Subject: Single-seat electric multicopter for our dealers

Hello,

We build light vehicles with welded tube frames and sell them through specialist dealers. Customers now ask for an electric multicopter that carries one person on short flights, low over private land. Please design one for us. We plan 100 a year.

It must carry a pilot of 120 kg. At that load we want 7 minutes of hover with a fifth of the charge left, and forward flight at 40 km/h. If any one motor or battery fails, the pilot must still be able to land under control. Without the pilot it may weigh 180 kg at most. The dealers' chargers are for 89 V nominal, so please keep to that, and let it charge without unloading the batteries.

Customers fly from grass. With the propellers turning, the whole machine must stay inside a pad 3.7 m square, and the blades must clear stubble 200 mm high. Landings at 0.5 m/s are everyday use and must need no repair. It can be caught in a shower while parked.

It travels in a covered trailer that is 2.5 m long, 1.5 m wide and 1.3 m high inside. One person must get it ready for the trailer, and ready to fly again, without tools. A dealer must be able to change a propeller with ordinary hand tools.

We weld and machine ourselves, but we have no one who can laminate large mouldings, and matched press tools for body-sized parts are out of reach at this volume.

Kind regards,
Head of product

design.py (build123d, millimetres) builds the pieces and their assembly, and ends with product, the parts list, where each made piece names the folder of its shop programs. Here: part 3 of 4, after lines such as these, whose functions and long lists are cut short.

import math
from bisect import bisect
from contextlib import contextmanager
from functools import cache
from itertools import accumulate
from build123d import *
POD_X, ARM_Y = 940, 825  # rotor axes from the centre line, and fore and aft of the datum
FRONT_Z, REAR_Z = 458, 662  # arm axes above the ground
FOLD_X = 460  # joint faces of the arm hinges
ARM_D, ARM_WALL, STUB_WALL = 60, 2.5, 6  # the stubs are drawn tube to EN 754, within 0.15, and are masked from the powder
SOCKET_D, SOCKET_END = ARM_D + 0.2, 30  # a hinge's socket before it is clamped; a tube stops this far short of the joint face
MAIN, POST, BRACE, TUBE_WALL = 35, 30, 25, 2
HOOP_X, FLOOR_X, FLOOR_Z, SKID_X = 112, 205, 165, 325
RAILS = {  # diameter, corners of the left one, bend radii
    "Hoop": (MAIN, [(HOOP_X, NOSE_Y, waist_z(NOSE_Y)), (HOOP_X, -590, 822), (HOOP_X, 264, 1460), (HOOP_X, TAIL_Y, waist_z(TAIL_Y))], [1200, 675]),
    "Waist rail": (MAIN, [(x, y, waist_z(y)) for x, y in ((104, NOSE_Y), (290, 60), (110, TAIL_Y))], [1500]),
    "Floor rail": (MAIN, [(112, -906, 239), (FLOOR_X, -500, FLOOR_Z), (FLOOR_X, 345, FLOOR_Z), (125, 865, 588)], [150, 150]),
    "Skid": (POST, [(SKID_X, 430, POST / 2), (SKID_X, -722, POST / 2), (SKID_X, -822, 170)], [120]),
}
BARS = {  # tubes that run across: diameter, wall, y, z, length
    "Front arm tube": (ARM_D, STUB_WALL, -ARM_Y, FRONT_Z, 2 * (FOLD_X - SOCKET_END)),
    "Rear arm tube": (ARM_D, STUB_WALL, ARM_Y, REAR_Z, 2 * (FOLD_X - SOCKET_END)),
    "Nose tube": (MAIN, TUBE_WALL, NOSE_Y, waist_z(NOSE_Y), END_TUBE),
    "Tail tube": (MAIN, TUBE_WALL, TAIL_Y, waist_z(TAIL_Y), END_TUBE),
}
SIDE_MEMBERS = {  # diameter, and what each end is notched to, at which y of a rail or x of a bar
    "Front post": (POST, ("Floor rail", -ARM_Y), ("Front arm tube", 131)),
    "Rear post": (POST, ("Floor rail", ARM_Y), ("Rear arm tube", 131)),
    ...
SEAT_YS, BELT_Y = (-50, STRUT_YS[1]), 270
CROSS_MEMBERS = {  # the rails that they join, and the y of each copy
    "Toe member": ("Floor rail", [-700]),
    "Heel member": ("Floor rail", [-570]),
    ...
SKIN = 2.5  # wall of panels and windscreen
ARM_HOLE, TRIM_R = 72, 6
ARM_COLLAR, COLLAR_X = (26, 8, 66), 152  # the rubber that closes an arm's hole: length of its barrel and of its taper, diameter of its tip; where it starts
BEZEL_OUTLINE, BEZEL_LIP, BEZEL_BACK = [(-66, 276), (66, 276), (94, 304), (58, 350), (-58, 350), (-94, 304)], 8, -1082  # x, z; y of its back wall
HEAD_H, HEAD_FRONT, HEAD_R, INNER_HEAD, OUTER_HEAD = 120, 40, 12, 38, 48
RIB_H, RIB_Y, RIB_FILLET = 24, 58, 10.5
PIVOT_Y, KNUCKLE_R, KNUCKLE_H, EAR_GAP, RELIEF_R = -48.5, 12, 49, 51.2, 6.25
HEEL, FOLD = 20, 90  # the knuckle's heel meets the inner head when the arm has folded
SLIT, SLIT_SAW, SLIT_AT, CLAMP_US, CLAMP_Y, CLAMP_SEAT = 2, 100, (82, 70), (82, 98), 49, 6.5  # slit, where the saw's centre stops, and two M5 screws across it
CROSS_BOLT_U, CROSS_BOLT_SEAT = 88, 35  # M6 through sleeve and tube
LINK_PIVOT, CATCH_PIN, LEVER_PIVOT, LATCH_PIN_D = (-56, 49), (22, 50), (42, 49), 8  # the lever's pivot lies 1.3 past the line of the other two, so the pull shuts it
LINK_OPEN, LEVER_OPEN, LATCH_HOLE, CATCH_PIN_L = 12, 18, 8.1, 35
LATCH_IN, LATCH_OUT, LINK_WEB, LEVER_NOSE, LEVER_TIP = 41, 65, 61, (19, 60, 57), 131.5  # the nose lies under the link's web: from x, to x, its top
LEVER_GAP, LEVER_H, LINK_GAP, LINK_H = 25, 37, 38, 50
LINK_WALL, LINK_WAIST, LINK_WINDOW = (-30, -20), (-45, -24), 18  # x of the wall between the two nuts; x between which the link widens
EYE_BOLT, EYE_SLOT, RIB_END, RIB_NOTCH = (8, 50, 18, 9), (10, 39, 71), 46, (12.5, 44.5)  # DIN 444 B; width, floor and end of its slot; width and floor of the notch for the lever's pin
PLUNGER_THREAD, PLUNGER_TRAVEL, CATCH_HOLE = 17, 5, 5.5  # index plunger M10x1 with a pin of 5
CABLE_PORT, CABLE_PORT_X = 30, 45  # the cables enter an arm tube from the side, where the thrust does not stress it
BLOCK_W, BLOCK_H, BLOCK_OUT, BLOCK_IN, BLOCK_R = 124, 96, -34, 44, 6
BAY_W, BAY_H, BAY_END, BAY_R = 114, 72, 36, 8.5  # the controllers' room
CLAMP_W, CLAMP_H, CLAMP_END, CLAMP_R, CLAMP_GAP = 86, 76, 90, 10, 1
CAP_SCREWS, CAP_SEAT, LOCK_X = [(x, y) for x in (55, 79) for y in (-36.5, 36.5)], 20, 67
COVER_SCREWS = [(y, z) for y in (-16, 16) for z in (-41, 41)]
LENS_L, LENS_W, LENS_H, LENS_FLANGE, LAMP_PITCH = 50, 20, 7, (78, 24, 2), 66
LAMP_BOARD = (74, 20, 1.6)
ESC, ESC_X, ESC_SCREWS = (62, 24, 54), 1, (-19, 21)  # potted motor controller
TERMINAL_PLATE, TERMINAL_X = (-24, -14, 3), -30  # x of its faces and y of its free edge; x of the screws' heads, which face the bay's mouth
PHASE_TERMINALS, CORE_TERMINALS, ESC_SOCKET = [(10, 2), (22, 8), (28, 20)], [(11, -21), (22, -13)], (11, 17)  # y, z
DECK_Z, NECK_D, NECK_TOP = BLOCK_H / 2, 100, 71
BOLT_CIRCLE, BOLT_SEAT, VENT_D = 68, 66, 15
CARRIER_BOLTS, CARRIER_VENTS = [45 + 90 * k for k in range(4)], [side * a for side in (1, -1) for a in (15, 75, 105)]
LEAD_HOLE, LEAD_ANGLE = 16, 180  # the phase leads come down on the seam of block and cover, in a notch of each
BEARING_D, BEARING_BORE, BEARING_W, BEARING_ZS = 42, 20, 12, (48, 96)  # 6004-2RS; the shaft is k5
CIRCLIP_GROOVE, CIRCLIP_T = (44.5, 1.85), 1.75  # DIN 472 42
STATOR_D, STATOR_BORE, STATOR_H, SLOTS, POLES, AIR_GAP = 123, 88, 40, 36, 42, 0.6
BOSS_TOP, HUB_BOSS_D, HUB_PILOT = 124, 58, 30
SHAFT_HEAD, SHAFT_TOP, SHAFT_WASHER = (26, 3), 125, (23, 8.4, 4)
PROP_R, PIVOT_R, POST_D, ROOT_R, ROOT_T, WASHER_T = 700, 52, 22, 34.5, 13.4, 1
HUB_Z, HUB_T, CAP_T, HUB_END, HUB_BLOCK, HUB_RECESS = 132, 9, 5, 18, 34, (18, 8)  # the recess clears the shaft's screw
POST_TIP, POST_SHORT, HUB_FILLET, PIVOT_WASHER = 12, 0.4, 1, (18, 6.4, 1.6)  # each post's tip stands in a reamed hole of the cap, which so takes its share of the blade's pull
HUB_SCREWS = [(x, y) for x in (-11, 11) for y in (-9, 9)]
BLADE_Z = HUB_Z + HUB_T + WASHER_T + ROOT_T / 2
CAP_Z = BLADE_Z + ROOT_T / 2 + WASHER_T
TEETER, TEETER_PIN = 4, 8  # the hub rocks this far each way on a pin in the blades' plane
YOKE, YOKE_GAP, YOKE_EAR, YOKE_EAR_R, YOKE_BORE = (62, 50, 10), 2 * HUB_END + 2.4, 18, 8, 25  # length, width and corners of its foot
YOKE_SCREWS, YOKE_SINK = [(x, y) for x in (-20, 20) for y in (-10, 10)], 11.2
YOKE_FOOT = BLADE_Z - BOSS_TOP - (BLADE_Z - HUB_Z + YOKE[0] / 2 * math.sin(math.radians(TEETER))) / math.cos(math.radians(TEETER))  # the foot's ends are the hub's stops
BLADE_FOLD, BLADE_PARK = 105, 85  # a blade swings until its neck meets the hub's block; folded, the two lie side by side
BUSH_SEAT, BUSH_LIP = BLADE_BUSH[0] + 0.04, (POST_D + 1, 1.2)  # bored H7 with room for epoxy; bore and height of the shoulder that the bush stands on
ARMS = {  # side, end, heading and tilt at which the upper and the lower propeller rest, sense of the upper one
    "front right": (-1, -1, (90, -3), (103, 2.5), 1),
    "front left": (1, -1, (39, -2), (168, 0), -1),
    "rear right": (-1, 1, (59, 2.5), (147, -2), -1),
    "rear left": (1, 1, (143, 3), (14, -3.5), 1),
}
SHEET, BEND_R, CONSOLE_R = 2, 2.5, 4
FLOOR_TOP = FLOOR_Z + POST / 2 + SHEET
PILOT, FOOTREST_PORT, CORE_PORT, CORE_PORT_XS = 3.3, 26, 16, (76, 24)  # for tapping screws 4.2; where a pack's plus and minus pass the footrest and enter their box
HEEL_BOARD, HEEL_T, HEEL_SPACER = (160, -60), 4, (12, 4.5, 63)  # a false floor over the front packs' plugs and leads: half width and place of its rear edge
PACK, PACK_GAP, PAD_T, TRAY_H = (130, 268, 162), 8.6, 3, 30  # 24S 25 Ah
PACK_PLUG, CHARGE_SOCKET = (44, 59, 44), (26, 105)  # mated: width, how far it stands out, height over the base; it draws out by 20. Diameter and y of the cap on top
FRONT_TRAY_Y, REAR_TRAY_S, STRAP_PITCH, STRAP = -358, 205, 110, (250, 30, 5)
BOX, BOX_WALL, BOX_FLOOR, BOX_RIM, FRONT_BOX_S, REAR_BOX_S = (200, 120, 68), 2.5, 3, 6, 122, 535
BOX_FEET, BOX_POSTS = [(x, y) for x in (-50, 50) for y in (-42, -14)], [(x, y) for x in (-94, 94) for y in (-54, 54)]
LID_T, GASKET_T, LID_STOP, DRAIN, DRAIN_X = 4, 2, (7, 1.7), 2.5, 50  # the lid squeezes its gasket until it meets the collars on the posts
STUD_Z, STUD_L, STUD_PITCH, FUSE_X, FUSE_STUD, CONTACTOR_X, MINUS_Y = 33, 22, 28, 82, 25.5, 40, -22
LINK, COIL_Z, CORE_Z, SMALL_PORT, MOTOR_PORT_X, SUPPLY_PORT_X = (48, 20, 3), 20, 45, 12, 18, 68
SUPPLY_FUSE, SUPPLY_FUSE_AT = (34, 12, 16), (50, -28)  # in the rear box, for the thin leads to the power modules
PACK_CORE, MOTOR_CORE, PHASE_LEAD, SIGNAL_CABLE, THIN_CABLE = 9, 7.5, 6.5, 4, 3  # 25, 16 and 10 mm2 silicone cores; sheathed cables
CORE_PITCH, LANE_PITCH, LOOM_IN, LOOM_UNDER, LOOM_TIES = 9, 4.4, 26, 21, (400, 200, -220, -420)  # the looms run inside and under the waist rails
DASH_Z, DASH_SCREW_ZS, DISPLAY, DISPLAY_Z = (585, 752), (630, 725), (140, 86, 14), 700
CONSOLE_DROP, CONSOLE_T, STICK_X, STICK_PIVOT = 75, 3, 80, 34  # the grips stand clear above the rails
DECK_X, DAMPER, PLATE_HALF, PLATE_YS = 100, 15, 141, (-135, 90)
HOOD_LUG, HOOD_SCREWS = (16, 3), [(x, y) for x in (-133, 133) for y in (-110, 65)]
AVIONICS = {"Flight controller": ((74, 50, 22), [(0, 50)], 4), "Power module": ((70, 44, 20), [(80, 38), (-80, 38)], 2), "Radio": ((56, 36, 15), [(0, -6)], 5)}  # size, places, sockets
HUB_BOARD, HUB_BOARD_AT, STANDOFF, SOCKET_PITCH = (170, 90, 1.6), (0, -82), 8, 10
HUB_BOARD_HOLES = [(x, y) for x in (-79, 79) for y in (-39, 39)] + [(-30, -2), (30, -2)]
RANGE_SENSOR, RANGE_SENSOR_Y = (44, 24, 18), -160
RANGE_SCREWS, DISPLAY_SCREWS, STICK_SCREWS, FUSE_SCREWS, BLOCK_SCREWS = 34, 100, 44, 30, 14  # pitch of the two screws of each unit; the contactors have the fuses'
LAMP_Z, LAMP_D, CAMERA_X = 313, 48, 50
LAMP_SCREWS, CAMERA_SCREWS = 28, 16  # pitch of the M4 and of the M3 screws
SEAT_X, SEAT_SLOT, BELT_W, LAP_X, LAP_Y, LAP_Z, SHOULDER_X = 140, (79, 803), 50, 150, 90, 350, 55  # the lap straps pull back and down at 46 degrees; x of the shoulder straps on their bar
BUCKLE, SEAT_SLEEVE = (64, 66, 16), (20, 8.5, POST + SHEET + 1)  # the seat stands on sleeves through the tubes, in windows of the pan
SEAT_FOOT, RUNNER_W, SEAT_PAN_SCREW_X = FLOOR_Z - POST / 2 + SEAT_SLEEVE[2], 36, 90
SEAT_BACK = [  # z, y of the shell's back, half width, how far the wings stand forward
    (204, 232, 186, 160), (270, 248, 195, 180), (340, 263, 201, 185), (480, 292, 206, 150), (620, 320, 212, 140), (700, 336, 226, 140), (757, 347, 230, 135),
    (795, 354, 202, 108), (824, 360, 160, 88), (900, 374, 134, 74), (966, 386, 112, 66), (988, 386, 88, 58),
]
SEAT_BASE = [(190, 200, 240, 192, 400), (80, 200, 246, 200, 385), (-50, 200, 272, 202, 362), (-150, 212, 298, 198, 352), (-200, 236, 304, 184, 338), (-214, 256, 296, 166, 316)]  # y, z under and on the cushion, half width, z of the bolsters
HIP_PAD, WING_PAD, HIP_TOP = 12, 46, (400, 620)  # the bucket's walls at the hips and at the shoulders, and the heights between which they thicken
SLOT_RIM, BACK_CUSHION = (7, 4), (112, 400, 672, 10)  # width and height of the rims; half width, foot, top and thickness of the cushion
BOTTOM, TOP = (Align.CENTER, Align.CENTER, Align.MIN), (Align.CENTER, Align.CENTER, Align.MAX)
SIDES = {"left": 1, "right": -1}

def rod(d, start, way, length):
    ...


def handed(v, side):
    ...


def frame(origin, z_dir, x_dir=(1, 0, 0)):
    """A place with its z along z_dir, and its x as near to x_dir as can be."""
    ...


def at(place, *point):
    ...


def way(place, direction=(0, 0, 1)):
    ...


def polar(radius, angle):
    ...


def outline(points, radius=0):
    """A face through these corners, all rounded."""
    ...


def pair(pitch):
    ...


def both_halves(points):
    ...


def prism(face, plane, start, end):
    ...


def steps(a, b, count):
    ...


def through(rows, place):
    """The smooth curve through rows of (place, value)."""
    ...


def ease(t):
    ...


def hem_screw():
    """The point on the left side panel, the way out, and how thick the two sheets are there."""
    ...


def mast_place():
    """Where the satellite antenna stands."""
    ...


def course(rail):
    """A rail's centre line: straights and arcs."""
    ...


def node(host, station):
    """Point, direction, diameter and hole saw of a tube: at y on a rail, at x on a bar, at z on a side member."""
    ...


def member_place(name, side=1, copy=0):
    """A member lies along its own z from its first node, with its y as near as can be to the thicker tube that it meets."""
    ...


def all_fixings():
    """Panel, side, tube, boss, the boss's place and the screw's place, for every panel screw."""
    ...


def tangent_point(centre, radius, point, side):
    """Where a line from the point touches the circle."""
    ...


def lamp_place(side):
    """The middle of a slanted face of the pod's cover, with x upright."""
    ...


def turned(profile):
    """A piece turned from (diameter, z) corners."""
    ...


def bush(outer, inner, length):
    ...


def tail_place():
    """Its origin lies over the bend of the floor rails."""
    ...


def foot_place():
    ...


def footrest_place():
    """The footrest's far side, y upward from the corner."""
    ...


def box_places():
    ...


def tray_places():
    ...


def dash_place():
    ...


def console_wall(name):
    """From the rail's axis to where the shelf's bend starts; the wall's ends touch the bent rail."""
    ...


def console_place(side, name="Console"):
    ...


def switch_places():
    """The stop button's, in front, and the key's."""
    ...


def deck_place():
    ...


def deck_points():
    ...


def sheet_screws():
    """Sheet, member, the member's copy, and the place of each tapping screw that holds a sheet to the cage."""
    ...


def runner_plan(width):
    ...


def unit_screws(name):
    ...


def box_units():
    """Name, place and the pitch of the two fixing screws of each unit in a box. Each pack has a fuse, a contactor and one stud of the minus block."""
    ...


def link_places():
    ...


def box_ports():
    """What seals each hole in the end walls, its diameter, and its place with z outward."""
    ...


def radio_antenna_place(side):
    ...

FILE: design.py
def make_cable_bush(hole, bore, length, over=0.4):
    """It is squeezed into its hole."""
    return turned([(bore, 1.5), (hole + 4, 1.5), (hole + 4, 0), (hole + over, 0), (hole + over, 1 - length), (hole - 1.5, -length), (bore, -length)])


def make_motor_grommet(hole=CABLE_PORT, over=1.3):
    """It seals four cores in a box's wall or in a floor rail's mouth."""
    with BuildPart() as grommet:
        add(make_cable_bush(hole, 0, 5, over))
        with GridLocations(CORE_PITCH, CORE_PITCH, 2, 2):
            Hole(MOTOR_CORE / 2)
    return grommet.part


def make_arm_collar():
    """It is stretched over the stub."""
    (barrel, taper, tip), bore = ARM_COLLAR, ARM_D - 1.5
    return turned([(bore, 0), (ARM_HOLE - 0.6, 0), (ARM_HOLE - 0.6, barrel), (tip, barrel + taper), (bore, barrel + taper)])


def bucket_section(half, wing, thick, hip=1):
    """The shell and its padding, open toward +y, with its back on the origin; at the hips it is square and thin."""
    mix = lambda shoulders, hips: shoulders + (hips - shoulders) * hip
    pad = mix(min(WING_PAD, 0.42 * half), HIP_PAD)
    shell = [(mix(0.5, 0.6) * half, mix(0.03, 0.01) * wing), (mix(0.83, 0.93) * half, mix(0.26, 0.2) * wing), (half, mix(0.75, 0.7) * wing), (half - 0.4 * pad, wing)]
    padding = [(half - pad, 0.62 * wing + 0.38 * thick), (mix(0.72, 0.88) * half - 0.5 * pad, thick + 0.12 * (wing - thick)), (mix(0.3, 0.45) * half, thick)]
    return [(0, 0), *shell, *padding, (0, thick), *[(-x, y) for x, y in (shell + padding)[::-1]]]


def seat_back(z):
    return through([row[:2] for row in SEAT_BACK], z)


def seat_back_body(swell=0):
    """The backrest; swell moves it forward."""
    rows = [[through([(row[0], row[k]) for row in SEAT_BACK], z) for k in range(4)] for z in [*steps(SEAT_BACK[0][0], 700, 9), *steps(728, SEAT_BACK[-1][0], 12)]]
    hip = lambda z: ease((HIP_TOP[1] - z) / (HIP_TOP[1] - HIP_TOP[0]))
    return Solid.make_loft([closed([Vector(x, y - out - swell, z) for x, out in bucket_section(half, wing, min(55, wing - 14), hip(z))]) for z, y, half, wing in rows])


def closed(points):
    return Wire([Edge.make_spline(points, periodic=True, parameters=list(range(len(points) + 1)))])


def harness_slots(rim=0):
    with BuildSketch(Plane.XZ, mode=Mode.PRIVATE) as slots:
        with Locations(SEAT_SLOT, (-SEAT_SLOT[0], SEAT_SLOT[1])):
            RectangleRounded(BELT_W + 14 + 2 * rim, 36 + 2 * rim, 15 + rim)
    return slots.sketch


def make_seat():
    """A padded bucket on two tapped runners, 375 wide inside at the hips, with a back cushion and slots for the harness."""
    half, foot, top, thick = BACK_CUSHION
    cushion = outline(both_halves([(half, foot), (half, top)]), 18)
    lap = Plane((0, *lap_course()[-1]), (1, 0, 0), Vector(0, *lap_course()[-2]) - Vector(0, *lap_course()[-1]))
    with BuildPart() as seat:
        add(seat_back_body())
        add(seat_back_body(thick) & prism(cushion, Plane.XZ, 0, -400))
        add([seat_back_body(SLOT_RIM[1]) & Solid.extrude(face, (0, 400, 0)) for face in harness_slots(SLOT_RIM[0]).faces()])
        add(Solid.make_loft([closed([Vector(x, y, low + up) for x, up in bucket_section(half, bolster - low, top - low)]) for y, low, top, half, bolster in SEAT_BASE]))
        feet = [(s * SEAT_X, y, SEAT_FOOT) for s in (1, -1) for y in SEAT_YS]
        extrude(Plane.XY.offset(SEAT_FOOT) * runner_plan(RUNNER_W), amount=50)
        add([rod(8, foot, (0, 0, 1), 22) for foot in feet], mode=Mode.SUBTRACT)
        extrude(harness_slots(), amount=-400, mode=Mode.SUBTRACT)
        with BuildSketch(lap):
            with Locations(*pair(2 * LAP_X)):
                RectangleRounded(BELT_W + 10, 16, 6)
        extrude(amount=230, mode=Mode.SUBTRACT)
    return seat.part


def webbing(points, start, end, loop=None):
    """Between two x, a strap from its course seen on edge; it may end in a loop round a tube."""
    with BuildPart(mode=Mode.PRIVATE) as strap:
        with BuildSketch(Plane.YZ.offset(start)):
            add(Face(Wire.make_polygon([Vector(p) for p in points], close=False).offset_2d(0.75)))
            if loop:
                with Locations(loop):
                    Circle(POST / 2 + 1.5)
                    Circle(POST / 2, mode=Mode.SUBTRACT)
        extrude(amount=end - start)
    return strap.part


def lap_course():
    fold = (LAP_Y + BELT_W / 2, LAP_Z)
    return [(LAP_Y - BELT_W / 2, LAP_Z), fold, tangent_point((BELT_Y, FLOOR_Z), POST / 2 + 1, fold, -1)]


def make_lap_strap(side):
    """From the buckle across the lap, and folded back to the floor member behind the seat."""
    with BuildPart() as strap:
        add(webbing(lap_course(), LAP_X - BELT_W / 2, LAP_X + BELT_W / 2, (BELT_Y, FLOOR_Z)))
        with Locations((BUCKLE[0] / 2, LAP_Y, LAP_Z)):
            Box(LAP_X - BUCKLE[0] / 2, BELT_W, 1.5, align=(Align.MIN, Align.CENTER, Align.CENTER))
    return strap.part if side > 0 else mirror(strap.part, Plane.YZ)


def make_shoulder_strap(side):
    """From its tongue in the buckle up the backrest, through the slot, and level to the harness bar."""
    bar, (x, z), half = tuple(node("Hoop", CROSS_MEMBERS["Harness bar"][1][0])[0])[1:], SEAT_SLOT, BELT_W / 2
    tongue, slot = (LAP_Y + BUCKLE[1] / 2 + 0.75, LAP_Z), (seat_back(z) + 20, z - 4)
    course = [tongue, (tongue[0] + 25, LAP_Z + 4), *[(seat_back(high) - 80, high) for high in (480, 620, 770)], (seat_back(z) - 66, slot[1]), slot, (bar[0], bar[1] + POST / 2 + 1)]
    plan = [(16, 14, tongue[0] - 5), (30, half, tongue[0] + 35), (x, half, seat_back(560) - 80), (x, half, slot[0]), (SHOULDER_X, half, bar[0] - POST), (SHOULDER_X, half, bar[0] + POST)]  # middle, half width, y
    with BuildPart() as strap:
        add(webbing(course, 0, x + BELT_W, bar))
        extrude(outline([(middle + out, y) for middle, out, y in plan] + [(middle - out, y) for middle, out, y in plan[::-1]]), amount=1000, dir=(0, 0, 1), mode=Mode.INTERSECT)
    return strap.part if side > 0 else mirror(strap.part, Plane.YZ)


def make_buckle():
    with BuildPart() as buckle:
        with BuildSketch():
            RectangleRounded(*BUCKLE[:2], 6)
        extrude(amount=BUCKLE[2] / 2, both=True)
        Cylinder(BUCKLE[1] / 2 - 5, BUCKLE[2] / 2 + 6, align=BOTTOM)
    return buckle.part


def make_cable_tie():
    """Round a waist rail and its loom."""
    loom, r = (-LOOM_IN - LANE_PITCH, -LOOM_UNDER - LANE_PITCH), 9
    with BuildPart() as tie:
        for out, mode in ((1.2, Mode.ADD), (0, Mode.SUBTRACT)):
            big, small = MAIN / 2 + out, r + out
            heading, spread = math.degrees(math.atan2(loom[1], loom[0])), math.degrees(math.acos((big - small) / math.hypot(*loom)))
            (a, b), (c, d) = ((polar(big, heading + s * spread), tuple(Vector(loom) + polar(small, heading + s * spread))[:2]) for s in (1, -1))
            with BuildSketch() as band:
                Circle(big)
                with Locations(loom):
                    Circle(small)
                add(outline([a, b, d, c]))
            extrude(band.sketch, amount=2.4, both=True, mode=mode)
    return tie.part


def make_grommet():
    return turned([(PACK_CORE + 1, 2), (21, 2), (21, 0), (CORE_PORT, 0), (CORE_PORT, -SHEET), (21, -SHEET), (21, -SHEET - 2), (PACK_CORE + 1, -SHEET - 2)])


# ======== Standard parts
def socket_head(d, length, head, height, key, dome=0):
    with BuildPart() as screw:
        Cylinder(head / 2, height, align=BOTTOM)
        chamfer(screw.edges().group_by(Axis.Z)[-1], dome or 0.06 * d)
        Cylinder(d / 2, length, align=TOP)
        with BuildSketch(Plane.XY.offset(height)):
            RegularPolygon(key / 2, 6, major_radius=False)
        extrude(amount=-0.55 * height, mode=Mode.SUBTRACT)
    return screw.part


def make_cap_screw(d, length):
    return socket_head(d, length, {3: 5.5, 4: 7, 5: 8.5, 6: 10, 8: 13}[d], d, {3: 2.5, 4: 3, 5: 4, 6: 5, 8: 6}[d])


def make_button_screw(d, length):
    return socket_head(d, length, {3: 5.7, 4: 7.6, 5: 9.5, 6: 10.5}[d], 0.55 * d, {3: 2, 4: 2.5, 5: 3, 6: 4}[d], 0.4 * d)


def make_countersunk(d, length):
    return turned([(0, 0), (2.24 * d, 0), (d, -0.62 * d), (d, -length), (0, -length)])


def make_tapping_screw(d, length):
    return turned([(0, 0.8 * d), (1.25 * d, 0.8 * d), (1.9 * d, 0.45 * d), (1.9 * d, 0), (d, 0), (d, 0.8 * d - length), (0.2 * d, -length), (0, -length)])


def make_nut(d, height):
    with BuildPart() as nut:
        with BuildSketch():
            RegularPolygon({5: 4, 6: 5, 8: 6.5}[d], 6, major_radius=False)
        extrude(amount=height)
        Hole(d / 2)
    return nut.part


def make_clinch_nut(d, shank, body, height):
    return turned([(d, -0.9), (shank, -0.9), (shank, 0), (body, 0), (body, height), (d, height)])


def make_catch_pin():
    """The ridges of its middle third stand 0.25 over its diameter; they are drawn as a band, and as driven home"""
    d, length = LATCH_PIN_D, CATCH_PIN_L
    half = [(d + 0.08, length / 6), (d, length / 6), (d, length / 2 - 0.8), (d - 1.6, length / 2), (0, length / 2)]
    return turned([(across, -z) for across, z in half[::-1]] + half)


def make_eye_bolt():
    d, length, eye, width = EYE_BOLT
    with BuildPart() as bolt:
        Cylinder(eye / 2, width)
        add(rod(d, (0, 0, 0), (1, 0, 0), length))
        Hole(LATCH_HOLE / 2)
    return bolt.part


def make_shoulder_screw(d, length):
    head, height, key, thread, thread_length = {8: (13, 5.5, 4, 6, 11), 10: (16, 7, 5, 8, 13)}[d]
    with BuildPart() as screw:
        add(socket_head(d - 0.03, length, head, height, key))
        add(rod(thread, (0, 0, -length), (0, 0, -1), thread_length))
    return screw.part


def make_flanged_bush(bore, length, flange):
    return turned([(bore, 1), (flange, 1), (flange, 0), (bore + 2, 0), (bore + 2, 1.6 - length), (bore + 1.6, 1 - length), (bore, 1 - length)])


def make_wrapped_bush(outer, bore, length):
    with BuildPart() as piece:
        add(bush(outer, bore, length))
        chamfer(piece.edges().filter_by(GeomType.CIRCLE), 0.3)
    return piece.part


def make_circlip():
    with BuildPart() as clip:
        with BuildSketch():
            Circle(CIRCLIP_GROOVE[0] / 2)
            with Locations((0, -0.8)):
                Circle(CIRCLIP_GROOVE[0] / 2 - 3.3, mode=Mode.SUBTRACT)
            Rectangle(7.1, 30, align=(Align.CENTER, Align.MAX), mode=Mode.SUBTRACT)
        extrude(amount=CIRCLIP_T)
    return clip.part


def make_plunger_body():
    with BuildPart() as body:
        Cylinder(5, PLUNGER_THREAD, align=TOP)
        with BuildSketch():
            RegularPolygon(6.5, 6, major_radius=False)
        extrude(amount=6)
        Hole(2.53)
    return body.part


def make_plunger_knob():
    tip = -PLUNGER_THREAD - PLUNGER_TRAVEL
    return turned([(0, tip), (4.2, tip), (5, tip + 0.4), (5, 6.3), (13, 6.3), (13, 13), (21, 18), (21, 21), (14, 25), (0, 26.3)])


# ======== Assembly: each copy's place and body, the joins, and the order of work
PLACES, BODIES, JOINS, JOINTS, STOPS, DRIVES, ORDER, CABLES = {}, {"airframe": []}, [], [], [], [], [], []
X, Y, Z, FLIP = Vector(1, 0, 0), Vector(0, 1, 0), Vector(0, 0, 1), Rot(180, 0, 0)
bench = [ORDER]


def rounded(v):
    return [round(a, 4) + 0.0 for a in v]


def put(name, place, body="airframe", **joins):
    """A copy at its place; joins as weld=[copies]."""
    PLACES.setdefault(name, []).append(place)
    copy = f"{name}-{len(PLACES[name])}"
    BODIES.setdefault(body, []).append(copy)
    JOINS.extend([copy, other, kind] for kind, others in joins.items() for other in others)
    return copy


def fit(copies, direction=None, travel=0, *further):
    """One step of the order, with its way out; the first on a bench needs none."""
    way_out = {"path": [rounded(move) for move in (direction * travel, *further)]} if further else {"from": rounded(direction), "travel": travel} if direction else {}
    bench[-1].append({"put": [copies] if isinstance(copies, str) else copies} | way_out)
    return copies


def fit_in_place(copy, how):
    bench[-1].append({"put": [copy], "in_place": how})


def screw_in(name, places, body="airframe", travel=45, further=(), **joins):
    """Parallel screws or nuts, each along its own z."""
    return fit([put(name, place, body, **joins) for place in places], way(places[0]), travel, *further)


@contextmanager
def aside(group, *way_out):
    """What is built on a bench of its own, and then goes in as one."""
    bench.append([])
    yield
    done = bench.pop()
    bench[-1].append({"group": group, "steps": done})
    fit("@" + group, *way_out)


def joint(name, kind, on, place, axis=Z, **more):
    JOINTS.append({"name": name, "type": kind, "on": on, "moves": name, "at": rounded(place.position), "axis": rounded(way(place, axis))} | more)


def tube_copy(name, side):
    return f"{name}-1" if name in BARS else f"{name} {'left' if side > 0 else 'right'}-1"


def ladder(rail, ends=()):
    """The left rail, the members across, and the right rail. Gives the members' copies."""
    left, rungs = fit(put(f"{rail} left", Pos())), {}
    for name, (host, ys) in CROSS_MEMBERS.items():
        for k in range(len(ys) * (host == rail)):
            rungs[name, k] = put(name, member_place(name, 1, k), weld=[left])
    for bar in ends:
        rungs[bar, 0] = put("End tube", Pos(0, *BARS[bar][2:4]), weld=[left])
    fit(list(rungs.values()), -X, 160)
    fit(put(f"{rail} right", Pos(), weld=rungs.values()), -X, 160)
    return rungs


def stand(*names):
    for name in names:
        for hand, side in SIDES.items():
            place = member_place(name, side)
            fit(put(f"{name} {hand}", place, weld=[tube_copy(host, side) for host, _ in SIDE_MEMBERS[name][1:]]), way(place), 60)


def build_cage():
    floor = ladder("Floor rail")
    fit([put("Seat sleeve", Pos(s * SEAT_X, y, FLOOR_Z - POST / 2), weld=[floor["Seat member", k]]) for k, y in enumerate(SEAT_YS) for s in (1, -1)], Z, 35)
    for side in (1, -1):
        struts = [put("Skid strut", member_place("Skid strut", side, k), weld=[tube_copy("Floor rail", side)]) for k in (0, 1)]
        down = -way(member_place("Skid strut", side))
        fit(struts, down, 60)
        fit(put("Skid", Pos((side - 1) * SKID_X, 0, 0), weld=struts), down, 60)
    stand("Front post", "Rear post", "Nose diagonal", "Knee diagonal", "Hip diagonal", "Back post", "Tail diagonal")
    fit([put(bar, Pos(0, *BARS[bar][2:4])) for bar in ("Front arm tube", "Rear arm tube")], Z, 80)
    stand("Front riser", "Rear riser")
    with aside("waist frame", Z, 120):
        waist = ladder("Waist rail", ("Nose tube", "Tail tube"))
        for name, side in (("Console", 1), ("Console", -1), ("Switch console", 1)):
            fit(put(name, console_place(side, name), weld=[tube_copy("Waist rail", side)]), way(console_place(side, name), -Y), 20)
        for x, y in deck_points():
            fit(put("Short boss", deck_place() * Pos(x, y), weld=[waist["Rear deck member" if y > 0 else "Front deck member", 0]]), way(deck_place()), 20)
    stand("Front pillar", "Rear pillar")
    with aside("roof frame", Z, 120):
        ladder("Hoop")
    JOINS.extend([tube_copy("Hoop", side), other, "weld"] for side in (1, -1) for other in (tube_copy("Waist rail", side), waist["Nose tube", 0], waist["Tail tube", 0]))
    for _, side, host, boss, place, _ in all_fixings():
        fit(put(boss, place, weld=[tube_copy(host, side)]), way(place), 35)
    for side in (1, -1):
        for plug, rail, tube in (("Skid plug", "Skid", f"Skid-{1 + (side < 0)}"), ("Rail grommet", "Floor rail", tube_copy("Floor rail", side))):
            for end, out in ((0, -1), (1, 1)):
                along = handed(course(rail) % end, side) * out
                place = frame(handed(course(rail) @ end, side), along, along.cross(Z))
                fit(put(plug, place, press=[tube]), way(place), 15)
        for bar, out in (("Front arm tube", -Y), ("Rear arm tube", Y)):
            fit(put("Power bush", frame(Vector(side * CABLE_PORT_X, *BARS[bar][2:4]) + out * ARM_D / 2, out), press=[f"{bar}-1"]), out, 15)


def build_box(place, k):
    with aside(f"distribution box {k + 1}", way(place), 30):
        box = fit(put("Power box", place))
        if k:
            fit([put("Supply fuse", place * Pos(s * SUPPLY_FUSE_AT[0], SUPPLY_FUSE_AT[1], BOX_FLOOR), glue=[box]) for s in (1, -1)], way(place), 75)
        units = [put(name, place * spot) for name, spot, _ in box_units()]
        fit(units, way(place), 75)
        screw_in("Unit screw", [place * Pos(0, 0, -BOX_FLOOR) * spot * Pos(s * pitch / 2, 0) * FLIP for _, spot, pitch in box_units() for s in (1, -1)], travel=15)
        for name, _, spot in box_ports():  # only the rear box has supply leads
            fit(put("Cable bush" if k and name == "Box plug" else name, place * spot, press=[box]), way(place * spot), 10)
        fit([put("Bus link", place * spot) for spot in link_places()], way(place), 40)
        on_links = [spot * Pos(s * STUD_PITCH / 2, 0, LINK[2]) for spot in link_places() for s in (1, -1)]
        on_lugs = [Pos(s * x, y, BOX_FLOOR + STUD_Z) for s in (1, -1) for x, y in ((FUSE_X, -FUSE_STUD), (CONTACTOR_X - STUD_PITCH / 2, FUSE_STUD), (STUD_PITCH / 2, MINUS_Y))]
        screw_in("Terminal nut", [place * spot for spot in on_links + on_lugs], travel=40)
        fit(put("Lid gasket", place * Pos(0, 0, BOX[2])), way(place), 10)
        fit(put("Power lid", place * Pos(0, 0, BOX[2] + LID_STOP[1])), way(place), 15)
        screw_in("Lid screw", [place * Pos(x, y, BOX[2] + LID_STOP[1] + LID_T) for x, y in BOX_POSTS], travel=20)
    screw_in("Sheet screw", [place * Pos(x, y, -SHEET) * FLIP for x, y in BOX_FEET], travel=20)


def build_pan(name, place, tray):
    pan = fit(put(name, place))
    fit(put("Battery tray", tray, weld=[pan]), way(tray), 10)  # spot welds
    screw_in("Clinch nut", [tray * Pos(0, s * STRAP_PITCH / 2, -SHEET) * FLIP for s in (1, -1)], travel=10, press=[pan])

def build_cabin():
    hold = lambda sheet, *further: screw_in("Sheet screw", [place for name, _, _, place in sheet_screws() if name == sheet], travel=20, further=further)
    door = X * 700  # out through the open side of the cage
    with aside("footwell", Vector(0, 0.96, 0.28), 40, Y * 690, Z * 470, door):
        pan = fit(put("Foot pan", foot_place()))
        fit([put("Grommet", footrest_place() * Pos(s * x, FOOTREST_PORT), snap=[pan]) for s in (1, -1) for x in CORE_PORT_XS], way(footrest_place()), 10)
        build_box(box_places()[0], 0)
    with aside("tail", way(tail_place()), 25, Y * -265, Z * 340, Y * -505, Z * 60, door):
        build_pan("Tail pan", tail_place(), tray_places()[1])
        build_box(box_places()[1], 1)
    hold("Tail pan", Z * 20, Y * -500)
    with aside("floor", Z, 45, Y * 200, Z * 210, door):
        build_pan("Floor pan", Pos(0, 0, FLOOR_TOP - SHEET), tray_places()[0])
    hold("Floor pan", Y * 330)
    with aside("seat floor", Z, 270, Y * -230, door):
        fit(put("Seat pan", Pos(0, 0, FLOOR_TOP - SHEET)))
        fit(put("Range sensor", Pos(0, RANGE_SENSOR_Y, FLOOR_TOP - SHEET) * FLIP), -Z, 10)
        screw_in("Small screw", [Pos(x, RANGE_SENSOR_Y, FLOOR_TOP) for x, _ in pair(RANGE_SCREWS)], travel=12)
    hold("Seat pan")
    for tray, copy, way_out in zip(tray_places(), ("Battery tray-2", "Battery tray-1"), ((Y * 330, Z * 450, door), (Y * -420, Z * 430, door))):
        xs = [s * (PACK[0] + PACK_GAP) / 2 for s in (1, -1)]
        fit([put("Battery pad", tray * Pos(x, 0, SHEET), glue=[copy]) for x in xs], way(tray), 35)
        fit([put("Battery pack", tray * Pos(x, 0, SHEET + PAD_T)) for x in xs], way(tray), 35, *way_out)
        bars = [tray * Pos(0, s * STRAP_PITCH / 2, SHEET + PAD_T + PACK[2]) for s in (1, -1)]
        fit([put("Rod sleeve", tray * Pos(0, s * STRAP_PITCH / 2, SHEET)) for s in (1, -1)], way(tray), PACK[2] + 10)
        fit([put("Battery clamp", bar) for bar in bars], way(tray), 15, *way_out)
        screw_in("Battery rod", [bar * Pos(0, 0, STRAP[2] + 9) for bar in bars], travel=195)
        screw_in("Lock nut", [bar * Pos(0, 0, STRAP[2]) for bar in bars], travel=15, further=way_out)
    feet = [place for name, _, _, place in sheet_screws() if name == "Foot pan"]
    screw_in("Heel spacer", feet, travel=10)
    fit(put("Heel board", foot_place() * Pos(0, 0, SHEET + HEEL_SPACER[2])), Z, 140, Y * 380, door)
    screw_in("Heel screw", [place * Pos(0, 0, HEEL_SPACER[2] + HEEL_T) for place in feet], travel=85)
    deck = deck_place() * Pos(0, 0, DAMPER)
    screw_in("Damper", [deck_place() * Pos(x, y) for x, y in deck_points()], travel=15)
    with aside("avionics", way(deck), 20):
        tray = fit(put("Avionics plate", deck))
        posts = [deck * Pos(HUB_BOARD_AT[0] + x, HUB_BOARD_AT[1] + y) for x, y in HUB_BOARD_HOLES]
        fit([put("Standoff", post, press=[tray]) for post in posts], -way(deck), 15)
        screw_in("Hood nut", [deck * Pos(x, y) * FLIP for x, y in HOOD_SCREWS], travel=10, press=[tray])
        fit([put(name, deck * Pos(*spot, SHEET)) for name, (_, spots, _) in AVIONICS.items() for spot in spots], way(deck), 15)
        screw_in("Small screw", [deck * Pos(x, y) * FLIP for name in AVIONICS for x, y in unit_screws(name)], travel=12)
        fit(put("Hub board", deck * Pos(*HUB_BOARD_AT, STANDOFF)), way(deck), 15)
        screw_in("Small screw", [post * Pos(0, 0, STANDOFF + HUB_BOARD[2]) for post in posts], travel=12)
    screw_in("Damper screw", [deck * Pos(x, y, SHEET) for x, y in deck_points()], travel=12, further=(Z * 60, door))
    fit(put("Avionics hood", deck), way(deck), 40)
    screw_in("Case screw", [deck * Pos(x, y, SHEET + HOOD_LUG[1]) for x, y in HOOD_SCREWS], travel=12, further=(Z * 60, door))
    with aside("dash", Y, 70):
        fit(put("Dash", dash_place()))
        fit(put("Display", dash_place() * Pos(0, DISPLAY_Z, SHEET)), Y, 10)
        screw_in("Case screw", [dash_place() * Pos(x, DISPLAY_Z) * FLIP for x, _ in pair(DISPLAY_SCREWS)], travel=15)
    hold("Dash", Y * 300)
    stop, key = switch_places()
    fit([put("Stop switch", stop), put("Stop button", stop, "stop button")], way(stop), 140)
    fit([put("Key switch", key), put("Key", key, "key")], way(key), 140)
    screw_in("Switch nut", [spot * Pos(0, 0, -CONSOLE_T) * FLIP for spot in (stop, key)], travel=55)
    joint("stop button", "slide", "airframe", stop, -Z, range=[0, 5], holds_by=["Stop button-1", "Stop switch-1"])
    joint("key", "hinge", "airframe", key, -Z, range=[0, 90], holds_by=["Key-1", "Key switch-1"])  # off, on, armed
    for side, name in ((-1, "Control stick"), (1, "Height lever")):
        base = console_place(side) * Pos(0, console_wall("Console") - STICK_X, CONSOLE_T)
        grip = base * Pos(0, 0, STICK_PIVOT)
        fit(put("Cable bush", base * Pos(0, 0, -CONSOLE_T) * FLIP, press=[f"Console-{1 + (side < 0)}"]), -way(base), 10)
        fit([put(f"{name} base", base), put(name, grip, name.lower())], way(base), 20, X * -side * 40, Z * 150, door * side)
        screw_in("Case screw", [base * Pos(x, 0, -CONSOLE_T) * FLIP for x, _ in pair(STICK_SCREWS)], travel=15)
        held = [f"{name}-1", f"{name} base-1"]
        if side < 0:
            joint(name.lower(), "ball", "airframe", grip, range={"tilt": [-15, 15], "lean": [-15, 15], "turn": [-20, 20]}, holds_by=held)
        else:
            joint(name.lower(), "hinge", "airframe", grip, Y, range=[-25, 25], holds_by=held)
    fit(put("Seat", Pos()), Z, 30)
    screw_in("Seat screw", [Pos(s * SEAT_X, y, FLOOR_Z - POST / 2) * FLIP for s in (1, -1) for y in SEAT_YS], travel=55)
    for side in (1, -1):  # the straps' ends wrap round the tubes and through adjusters
        fit_in_place(put("Lap strap" if side > 0 else "Lap strap right", Pos(), tie=["Floor member-3"]), "threaded")
        fit_in_place(put("Shoulder strap" if side > 0 else "Shoulder strap right", Pos(), tie=["Harness bar-1"]), "threaded")
        for y in LOOM_TIES:
            point, along = (handed(v, side) for v in node("Waist rail", y)[:2])
            fit_in_place(put("Cable tie", Location(Plane(point, along.cross(Z) * side, along * -side)), tie=[tube_copy("Waist rail", side)]), "tied")
    fit(put("Buckle", Pos(0, LAP_Y, LAP_Z)), Z, 400)


def build_skin():
    def hold(panel, *sides, only=slice(None)):
        for side in sides:
            for place in [screw for name, hand, _, _, _, screw in all_fixings() if (name, hand) == (panel, side)][only]:
                screw_in("Panel screw", [place], travel=20)

    fit(put("Windscreen", Pos()), Z, 320)
    hold("Windscreen", 1, -1, only=slice(2))
    for panel in ("Liner", "Side panel", "Rear cover"):
        for hand, side in SIDES.items():
            fit(put(f"{panel} {hand}", Pos()), X * side, 350)
            hold(panel, side)
    hold("Windscreen", 1, -1, only=slice(2, 3))
    point, out, grip = hem_screw()
    for side in (1, -1):
        head = frame(handed(point, side), handed(out, side))
        screw_in("Hem screw", [head], travel=20)
        screw_in("Hem nut", [head * Pos(0, 0, -grip - 0.05) * FLIP], travel=20, further=(X * -side * 120, Y * 450, Z * 500))
    for bar in ("Front arm tube", "Rear arm tube"):
        for side in (1, -1):
            fit(put("Arm collar", frame((side * COLLAR_X, *BARS[bar][2:4]), X * side), press=[f"{bar}-1"]), X * side, 300)
    with aside("nose", -Y, 220):
        nose = fit(put("Nose", Pos()))
        back = Location(Plane((0, BEZEL_BACK, LAMP_Z), (1, 0, 0), (0, -1, 0)))
        with aside("lamp", -Y, 80):
            fit(put("Lamp bezel", Pos(), glue=[nose]))
            fit([put("Headlamp", back), put("Camera", back * Pos(CAMERA_X, 0))], -Y, 70)
            screw_in("Case screw", [back * Pos(x, y, -3) * FLIP for x, y in pair(LAMP_SCREWS)], travel=12)
            screw_in("Small screw", [back * Pos(CAMERA_X + x, y, -3) * FLIP for x, y in pair(CAMERA_SCREWS)], travel=12)
    hold("Nose", 1, -1)
    with aside("roof", Z, 150):
        roof = fit(put("Roof", Pos()))
        mast = mast_place()
        fit(put("Satellite antenna", mast), way(mast), 20)
        screw_in("Lock nut", [mast * Pos(0, 0, -SKIN - 0.05) * FLIP], travel=20)
        for side in (1, -1):
            fit(put("Radio antenna", radio_antenna_place(side), glue=[roof]), way(radio_antenna_place(side)), 15)
    hold("Roof", 1, -1)


def arm_places(arm):
    """The hinge's place and the pod's."""
    side, end = ARMS[arm][:2]
    z = REAR_Z if end > 0 else FRONT_Z
    return Location(Plane((side * FOLD_X, end * ARM_Y, z), (side, 0, 0), (0, 0, side * end))), Pos(side * POD_X, end * ARM_Y, z) * Rot(0, 0, 90 + 90 * side)


def build_rotor(arm, level, pod, block):
    """Gives the joints' values at which the propeller lies level and folded."""
    body, name, rocker, up = f"{arm} arm", f"{arm} {level} rotor", f"{arm} {level} teeter", 1 if level == "upper" else -1
    (heading, tilt), sense = ARMS[arm][2 if up > 0 else 3], ARMS[arm][4] * up
    turn_over = Rot(90 - 90 * up, 0, 0)
    fixed, upright, out = pod * turn_over, Pos(pod.position) * Rot(0, 0, heading), Z * up
    rotor, pin = upright * turn_over, upright * Pos(0, 0, up * BLADE_Z) * Rot(0, -tilt, 0)
    hub = pin * turn_over * Pos(0, 0, -BLADE_Z)
    with aside(f"{arm} {level} stator", out, 20):
        carrier = fit(put("Stator carrier", fixed, body))
        rings = lambda z: fit([put("Bearing outer ring", fixed * Pos(0, 0, z), body, press=[carrier]), put("Bearing inner ring", rotor * Pos(0, 0, z), name)], out, 70)[1]
        inner = [rings(BEARING_ZS[0])]
        between = Pos(0, 0, BEARING_ZS[0] + BEARING_W)
        fit([put("Outer spacer", fixed * between, body), put("Inner spacer", rotor * between, name)], out, 60)
        inner.append(rings(BEARING_ZS[1]))
        fit(put("Circlip", fixed * Pos(0, 0, BEARING_ZS[1] + BEARING_W), body, snap=[carrier]), out, 10)
        shaft = fit(put("Shaft", rotor, name, press=inner), -out, 90)
        stator = fit(put("Stator", fixed, body, glue=[carrier]), out, 50)
    screw_in("Carrier screw", [fixed * Pos(*polar(BOLT_CIRCLE / 2, a), BOLT_SEAT) for a in CARRIER_BOLTS], body, 80, glue=[block])
    with aside(f"{arm} {level} bell", out, 55):
        bell = fit(put("Bell", rotor, name))
        magnets = fit(put("Magnet ring", rotor, name, glue=[bell]), -out, 50)
        fit(put("Rain cap", rotor, name, glue=[bell]), out, 20)
    fit(put("Shaft washer", rotor * Pos(0, 0, BOSS_TOP + 2), name), out, 5)
    screw_in("Shaft screw", [rotor * Pos(0, 0, BOSS_TOP + 2 + SHAFT_WASHER[2])], name, 25, glue=[shaft])
    yoke = fit(put("Hub yoke", rotor * Pos(0, 0, BOSS_TOP), name), out, 20)
    screw_in("Yoke screw", [rotor * Pos(x, y, BOSS_TOP + YOKE_FOOT) for x, y in YOKE_SCREWS], name, 20, glue=[bell])
    with aside(f"{arm} {level} propeller", out, 35):
        middle = fit(put("Prop hub", hub * Pos(0, 0, HUB_Z), rocker))
        for side in (1, -1):
            screw_in("Teeter bush", [pin * Rot(90 * side, 0, 0) * Pos(0, 0, HUB_END)], rocker, 12, press=[middle])
        washers = lambda z: fit([put("Blade washer", hub * Pos(x, y, z), rocker) for x, y in pair(2 * PIVOT_R)[::-1]], way(hub), 25)
        washers(HUB_Z + HUB_T)
        roots = {f"{arm} {level} blade {k + 1}": pin * Rot(0, 0, 180 * k) * Pos(PIVOT_R, 0) for k in (0, 1)}
        hand = "CCW" if sense > 0 else "CW"
        blades = []
        for blade, root in roots.items():
            with aside(blade, way(hub), 25):
                core = fit(put(f"Blade core {hand}", root, blade))
                blades.append(fit(put(f"Blade {hand}", root, blade, overmould=[core]), Z, 40))
                screw_in("Blade bush", [root * Pos(0, 0, BUSH_LIP[1] - ROOT_T / 2)], blade, 15, glue=blades[-1:])  # bonded with epoxy, its joint toward the tip, where it bears no load
        pressed = washers(CAP_Z - WASHER_T)
        fit(put("Hub cap", hub * Pos(0, 0, CAP_Z), rocker), way(hub), 10)
        screw_in("Pivot washer", [hub * Pos(x, y, CAP_Z + CAP_T) for x, y in pair(2 * PIVOT_R)], rocker, 5)
        for screw, points, under in (("Hub screw", HUB_SCREWS, 0), ("Pivot screw", pair(2 * PIVOT_R), PIVOT_WASHER[2])):
            screw_in(screw, [hub * Pos(x, y, CAP_Z + CAP_T + under) for x, y in points], rocker, 22, glue=[middle])
    screw_in("Teeter pin", [pin * Rot(90, 0, 0) * Pos(0, 0, YOKE[1] / 2)], name, 65)
    screw_in("Lock nut", [pin * Rot(-90, 0, 0) * Pos(0, 0, YOKE[1] / 2)], name, 15)
    joint(name, "hinge", body, upright * Pos(0, 0, up * BEARING_ZS[1]), Z * sense)
    DRIVES.append({"joint": name, "by": [stator, magnets], "rated": 33, "peak": 66, "speed": 2800 * 6})
    joint(rocker, "hinge", name, pin, -Y, range=[-TEETER - tilt, TEETER - tilt], holds_by="load")  # the air sets it in flight
    STOPS.extend({"joint": rocker, "at": end - tilt, "between": [middle, yoke]} for end in (-TEETER, TEETER))
    for (blade, root), copy, washer in zip(roots.items(), blades, pressed):
        joint(blade, "hinge", rocker, root, range=[-BLADE_FOLD, BLADE_FOLD], holds_by=[washer, copy])
    turn, inward = (180 - heading) % 180 - 90, 90 + 90 * ARMS[arm][0]
    return {name: sense * turn, rocker: -tilt} | {blade: math.copysign(BLADE_PARK, math.sin(math.radians(inward - heading - turn - 180 * k))) for k, blade in enumerate(roots)}


def build_arm(arm):
    """Gives the joints' values at which the arm can fold."""
    hinge, pod = arm_places(arm)
    body, link, lever, catch, out = f"{arm} arm", f"{arm} link", f"{arm} latch", f"{arm} catch", way(hinge, X)
    upright = lambda x, y: Pos(at(hinge, x, y, 0))

    def clamp(side, on):
        screw_in("Cross bolt", [upright(side * CROSS_BOLT_U, 0) * Pos(0, 0, CROSS_BOLT_SEAT)], on, 90)
        screw_in("Lock nut", [upright(side * CROSS_BOLT_U, 0) * FLIP * Pos(0, 0, CROSS_BOLT_SEAT)], on, 20)
        screw_in("Clamp screw", [hinge * Pos(side * u, CLAMP_Y, CLAMP_SEAT) for u in CLAMP_US], on, 25)

    inner = fit(put("Inner hinge", hinge, clamp=[("Rear" if "rear" in arm else "Front") + " arm tube-1"]), out, 115)
    clamp(-1, "airframe")
    on_bolt = lambda x: hinge * Pos(x, LINK_PIVOT[1]) * Rot(0, 90, 0)
    with aside(f"{arm} eye bolt", way(hinge, Y), 30):
        fit(put("Eye bolt", hinge * Pos(*LINK_PIVOT), link))
        screw_in("Thin nut", [on_bolt(LINK_WALL[0] - 4)], link, 35)
    fit(put("Link pin", hinge * Pos(*LINK_PIVOT, -RIB_H / 2), press=[inner]), Z, 35)
    cover = fit(put("Latch link", hinge, link), out, 85)
    screw_in("Hinge nut", [on_bolt(LINK_WALL[1])], link, 80)
    with aside(f"{arm} outer arm", out, 70):
        outer = fit(put("Outer hinge", hinge, body))
        for turn in (Pos(), FLIP):
            screw_in("Hinge bush", [hinge * Pos(0, PIVOT_Y) * turn * Pos(0, 0, KNUCKLE_H / 2)], body, 35, press=[outer])
        pin = fit(put("Catch pin", hinge * Pos(*CATCH_PIN), body, press=[outer]), Z, 45)
        tube = fit(put("Arm tube", hinge * Pos(SOCKET_END, 0), body, clamp=[outer]), out, 115)
        clamp(1, body)
    screw_in("Hinge pin", [upright(0, PIVOT_Y) * Pos(0, 0, HEAD_H / 2)], travel=140)
    screw_in("Hinge nut", [upright(0, PIVOT_Y) * FLIP * Pos(0, 0, HEAD_H / 2)], travel=20)
    handle = fit(put("Latch lever", hinge, lever), out, 40, way(hinge, Y) * 30)
    screw_in("Lever pin", [upright(*LEVER_PIVOT) * Pos(0, 0, LINK_H / 2)], link, 70)
    screw_in("Lock nut", [upright(*LEVER_PIVOT) * FLIP * Pos(0, 0, LINK_H / 2)], link, 20)
    tip = hinge * Pos(LEVER_TIP, CATCH_PIN[1]) * Rot(0, 90, 0)
    knob = fit([put("Catch body", tip, lever), put("Catch knob", tip, catch)], out, 30)[1]
    with aside(f"{arm} pod", out, 55):
        block = fit(put("Pod block", pod, body, clamp=[tube]))
        for turn in (Pos(), FLIP):
            fit(put("Motor controller", pod * turn, body), out, 75)
            screw_in("Controller screw", [pod * turn * Pos(x, BLOCK_W / 2) * Rot(-90, 0, 0) for x in ESC_SCREWS], body, 18)
    fit(put("Clamp cap", pod, body, clamp=[tube]), Z, 45)
    screw_in("Cap screw", [pod * Pos(x, y, CAP_SEAT) for x, y in CAP_SCREWS], body, 52)
    screw_in("Lock screw", [pod * Pos(LOCK_X, 0, CLAMP_H / 2)], body, 18)
    joint(link, "hinge", "airframe", hinge * Pos(*LINK_PIVOT), range=[0, LINK_OPEN], after={catch: PLUNGER_TRAVEL}, holds_by=[knob, outer])
    joint(lever, "hinge", link, hinge * Pos(*LEVER_PIVOT), range=[0, LEVER_OPEN], after={catch: PLUNGER_TRAVEL, link: LINK_OPEN}, holds_by=[knob, outer])
    joint(catch, "slide", lever, tip, range=[0, PLUNGER_TRAVEL])
    ready = {catch: PLUNGER_TRAVEL, link: LINK_OPEN, lever: LEVER_OPEN}
    joint(body, "hinge", "airframe", hinge * Pos(0, PIVOT_Y), -Z, range=[0, FOLD], after=ready, holds_by=[handle, pin])  # folded, an arm is held by a transport strap, which is left out
    STOPS.extend({"joint": name, "at": end, "between": between} for name, end, between in (
        (body, 0, [outer, inner]), (body, FOLD, [outer, inner]), (link, 0, [handle, outer]), (link, LINK_OPEN, [cover, inner]), (lever, LEVER_OPEN, [handle, cover]),
    ))
    for level in ("upper", "lower"):
        ready |= build_rotor(arm, level, pod, block)
    with aside(f"{arm} pod cover", out, 25):  # last, when the leads are screwed on
        fit(put("Pod cover", pod, body))
        for lamp in (pod * lamp_place(side) for side in (1, -1)):
            fit(put("Lamp board", lamp * Pos(0, 0, -LAMP_BOARD[2]), body), way(lamp), 10)
            fit(put("Lamp lens", lamp, body), way(lamp), 10)
            screw_in("Lamp screw", [lamp * Pos(s * LAMP_PITCH / 2, 0, LENS_FLANGE[2]) for s in (1, -1)], body, 18)
    screw_in("Cover screw", [pod * Pos(BLOCK_OUT - 22, y, z) * Rot(0, -90, 0) for y, z in COVER_SCREWS], body, 42)
    return ready


def show(ready):
    pick = lambda word, scale=1: {name: value * scale for name, value in ready.items() if word in name}
    arms, rotors = [f"{arm} arm" for arm in ARMS], pick("rotor")
    return [
        {"move": pick("catch") | pick("teeter") | pick("blade") | rotors, "seconds": 0.7},
        {"move": pick("link") | pick("latch"), "seconds": 0.3},
        {"move": dict.fromkeys(arms, FOLD), "seconds": 1},
        {"move": dict.fromkeys(arms, 0), "seconds": 1},
        {"move": pick("link", 0) | pick("latch", 0), "seconds": 0.3},
        {"move": pick("catch", 0) | pick("blade", 0), "seconds": 0.6},
        {"move": {"key": 90}, "light": True, "seconds": 0.3},
        {"move": {name: value + 360 for name, value in rotors.items()} | {"height lever": 20}, "seconds": 1},
        {"move": {name: value + 2520 for name, value in rotors.items()} | {"control stick.tilt": 10}, "seconds": 2, "steady": True},
    ]


def placed(name, piece):
    return [place * piece for place in PLACES[name]]


def cable(d, colour, corners, arm=None):
    """Straight runs through the corners, each turn rounded; outboard of the hinge it moves with the arm."""
    corners = [Vector(corner) for corner in corners]
    legs = [b - a for a, b in zip(corners, corners[1:])]
    stops = [(corners[0], legs[0])]
    for k, (u, v) in enumerate(zip(legs, legs[1:])):
        reach = min(max(3.3 * d * math.tan(math.radians(u.get_angle(v)) / 2), 12), (corners[k + 1] - stops[-1][0]).length, v.length * (1 if v is legs[-1] else 0.6))
        stops += [(corners[k + 1] - u.normalized() * reach, u), (corners[k + 1] + v.normalized() * reach, v)]
    stops.append((corners[-1], legs[-1]))
    stops = [stop for stop, before in zip(stops, [None, *stops]) if not before or (stop[0] - before[0]).length > 0.3]
    body = lambda point: f"{arm} arm" if arm and abs(point.X) > FOLD_X else "airframe"
    CABLES.append({"d": d, "finish": f"{colour} rubber", "through": [[body(point), rounded(point), rounded(along.normalized())] for point, along in stops]})


def arm_run(arm, level, lane, terminal):
    """From the stub past both cross bolts to the back of a controller's terminal plate; three open turns in the carbon tube are the slack for folding. lane is y + z j, as the controller sees it."""
    half, joint_x = arm_places(arm)[1] * (Pos() if level == "upper" else FLIP), POD_X - FOLD_X
    turns = [(x, lane / abs(lane) * (abs(lane) + (20 - abs(lane)) * ease(min(k, 24 - k) / 5)) * 1j ** (k / 2)) for k, x in enumerate(steps(joint_x - CROSS_BOLT_U - 22, CLAMP_END - 10, 24))]
    run = [(joint_x + CROSS_BOLT_U + 20, lane), (joint_x + 24, lane), (joint_x - 24, lane), *turns, (BAY_END - 2, lane)]
    return [at(half, x, v.real, v.imag) for x, v in run] + [at(half, TERMINAL_PLATE[1] + out, *terminal) for out in (12, 0)]


def port_place(arm):
    """On the arm tube's axis, at this arm's port: x outboard, y out of the port."""
    side, end = ARMS[arm][:2]
    return lambda x, y, z: Vector(side * (CABLE_PORT_X + x), end * (ARM_Y + y), (REAR_Z if end > 0 else FRONT_Z) + z)


def rail_run(side, across, up):
    """Through a floor rail from front to rear, starting and ending clear of its mouths."""
    corners = [Vector(corner) for corner in RAILS["Floor rail"][1]]
    path, ahead = course("Floor rail"), 55
    stations = [(corners[0] - path % 0 * ahead, path % 0), *((edge @ t, edge % t) for edge in path.edges() for t in ((0.1, 0.5, 0.9) if edge.geom_type == GeomType.CIRCLE else ())), (corners[-1] + path % 1 * ahead, path % 1)]
    offsets = lambda along: along.cross(Z).normalized() * across + along.cross(Z).cross(along).normalized() * up
    return [handed(point + offsets(along), side) for point, along in stations]


def motor_cores(arm, level, colour, pole, start):
    """From start in through the arm tube's port to a controller; pole is 1 for plus."""
    port, run = port_place(arm), arm_run(arm, level, CORE_PITCH * (1 + pole / 2 * 1j), CORE_TERMINALS[pole > 0])
    y, z = abs(run[0].Y) - ARM_Y, run[0].Z - port(0, 0, 0).Z
    cable(MOTOR_CORE, colour, [*start(z), port(y / 2, 76 + 3 * y * (level == "lower") + 28 * (level == "lower"), z), port(y / 2, y, z), *run], arm)


def wire_power():
    """Each pack feeds the upper motor of its own corner and, through the floor rail, the lower motor of the opposite one."""
    for arm, (side, end, *_) in ARMS.items():
        box, tray, port = box_places()[end > 0], tray_places()[end > 0], port_place(arm)
        opposite = next(name for name, row in ARMS.items() if row[:2] == (-side, -end))
        inside = lambda x, y, z=CORE_Z: at(box, side * x, y, z)
        for colour, pole, port_x, stud in (("red", 1, CORE_PORT_XS[0], (FUSE_X - 4, -FUSE_STUD - 7)), ("black", -1, CORE_PORT_XS[1], (STUD_PITCH / 2 + 4, MINUS_Y - 7))):
            plug = at(tray, end * side * ((PACK[0] + PACK_GAP) / 2 + pole * 9), PACK[1] / 2 + PACK_PLUG[1], SHEET + PAD_T + PACK_PLUG[2])
            between = [inside(port_x, -BOX[1] / 2 - 16)] if end > 0 else [inside(port_x, FOOTREST_PORT - FRONT_BOX_S, z) for z in (-60, CORE_Z)]
            cable(PACK_CORE, colour, [plug, plug + way(tray, Y) * (16 if end > 0 else 30), *between, inside(port_x, -BOX[1] / 2 + 12), inside(*stud)])
            x, stud_y = MOTOR_PORT_X + pole * CORE_PITCH / 2, FUSE_STUD + 8 if pole > 0 else MINUS_Y + 8
            out = lambda z: [inside(x, stud_y, z), inside(x, BOX[1] / 2 + 21, z)]
            under = lambda z: port(pole * CORE_PITCH / 2 - 22, 76, z - 46)
            motor_cores(arm, "upper", colour, pole, lambda z: [*out(CORE_Z - CORE_PITCH / 2), under(0)])
            rail = rail_run(side, pole * CORE_PITCH / 2, end * CORE_PITCH / 2)[::-end]
            beside, round_out = X * side * pole * CORE_PITCH / 2, port_place(opposite)
            down = [under(-CORE_PITCH) - Y * 10, Vector(side * 60, -975, 360) + beside] if end < 0 else [Vector(side * 24, 835, 597) + beside, Vector(side * 50, 925, 622 - pole * 6) + beside]
            across = lambda z: [round_out(-75, 118, z - 10)] if end < 0 else [round_out(-60, 135, z - 90)]
            motor_cores(opposite, "lower", colour, pole, lambda z: [*out(CORE_Z + CORE_PITCH / 2), *down, *rail, *across(z)])


def wire_pod(arm):
    pod = arm_places(arm)[1]
    x, y = polar(BOLT_CIRCLE / 2, LEAD_ANGLE)
    for half, side in ((pod, 1), (pod * FLIP, -1)):
        for k, terminal in enumerate(PHASE_TERMINALS):
            dx, dy = polar(3.9, (-60, 180, 60)[k])
            cable(PHASE_LEAD, "black", [at(half, x + dx, y + dy, z) for z in (NECK_TOP + STATOR_H - 4, BAY_H / 2 - 9)] + [at(half, TERMINAL_X - PHASE_LEAD / 2, *terminal)], arm)
        lamp = pod * lamp_place(side)
        cable(THIN_CABLE, "black", [at(lamp, 0, 0, -LAMP_BOARD[2] - 4), at(lamp, 0, 0, -LAMP_BOARD[2] - 15), at(half, TERMINAL_PLATE[0], 26, -2)], arm)


def loom(side, lane, end):
    """Forward along a waist rail, from behind the seat."""
    points = []
    for y in [y for y in (430, 300, 200, 110, -40, -160, -220, -420) if y > end + 40] + [end]:
        point, along, *_ = node("Waist rail", y)
        inward = Z.cross(along).normalized()
        points.append(handed(point + inward * (LOOM_IN + lane % 3 * LANE_PITCH) - along.cross(inward) * (LOOM_UNDER + lane // 3 * LANE_PITCH), side))
    return points
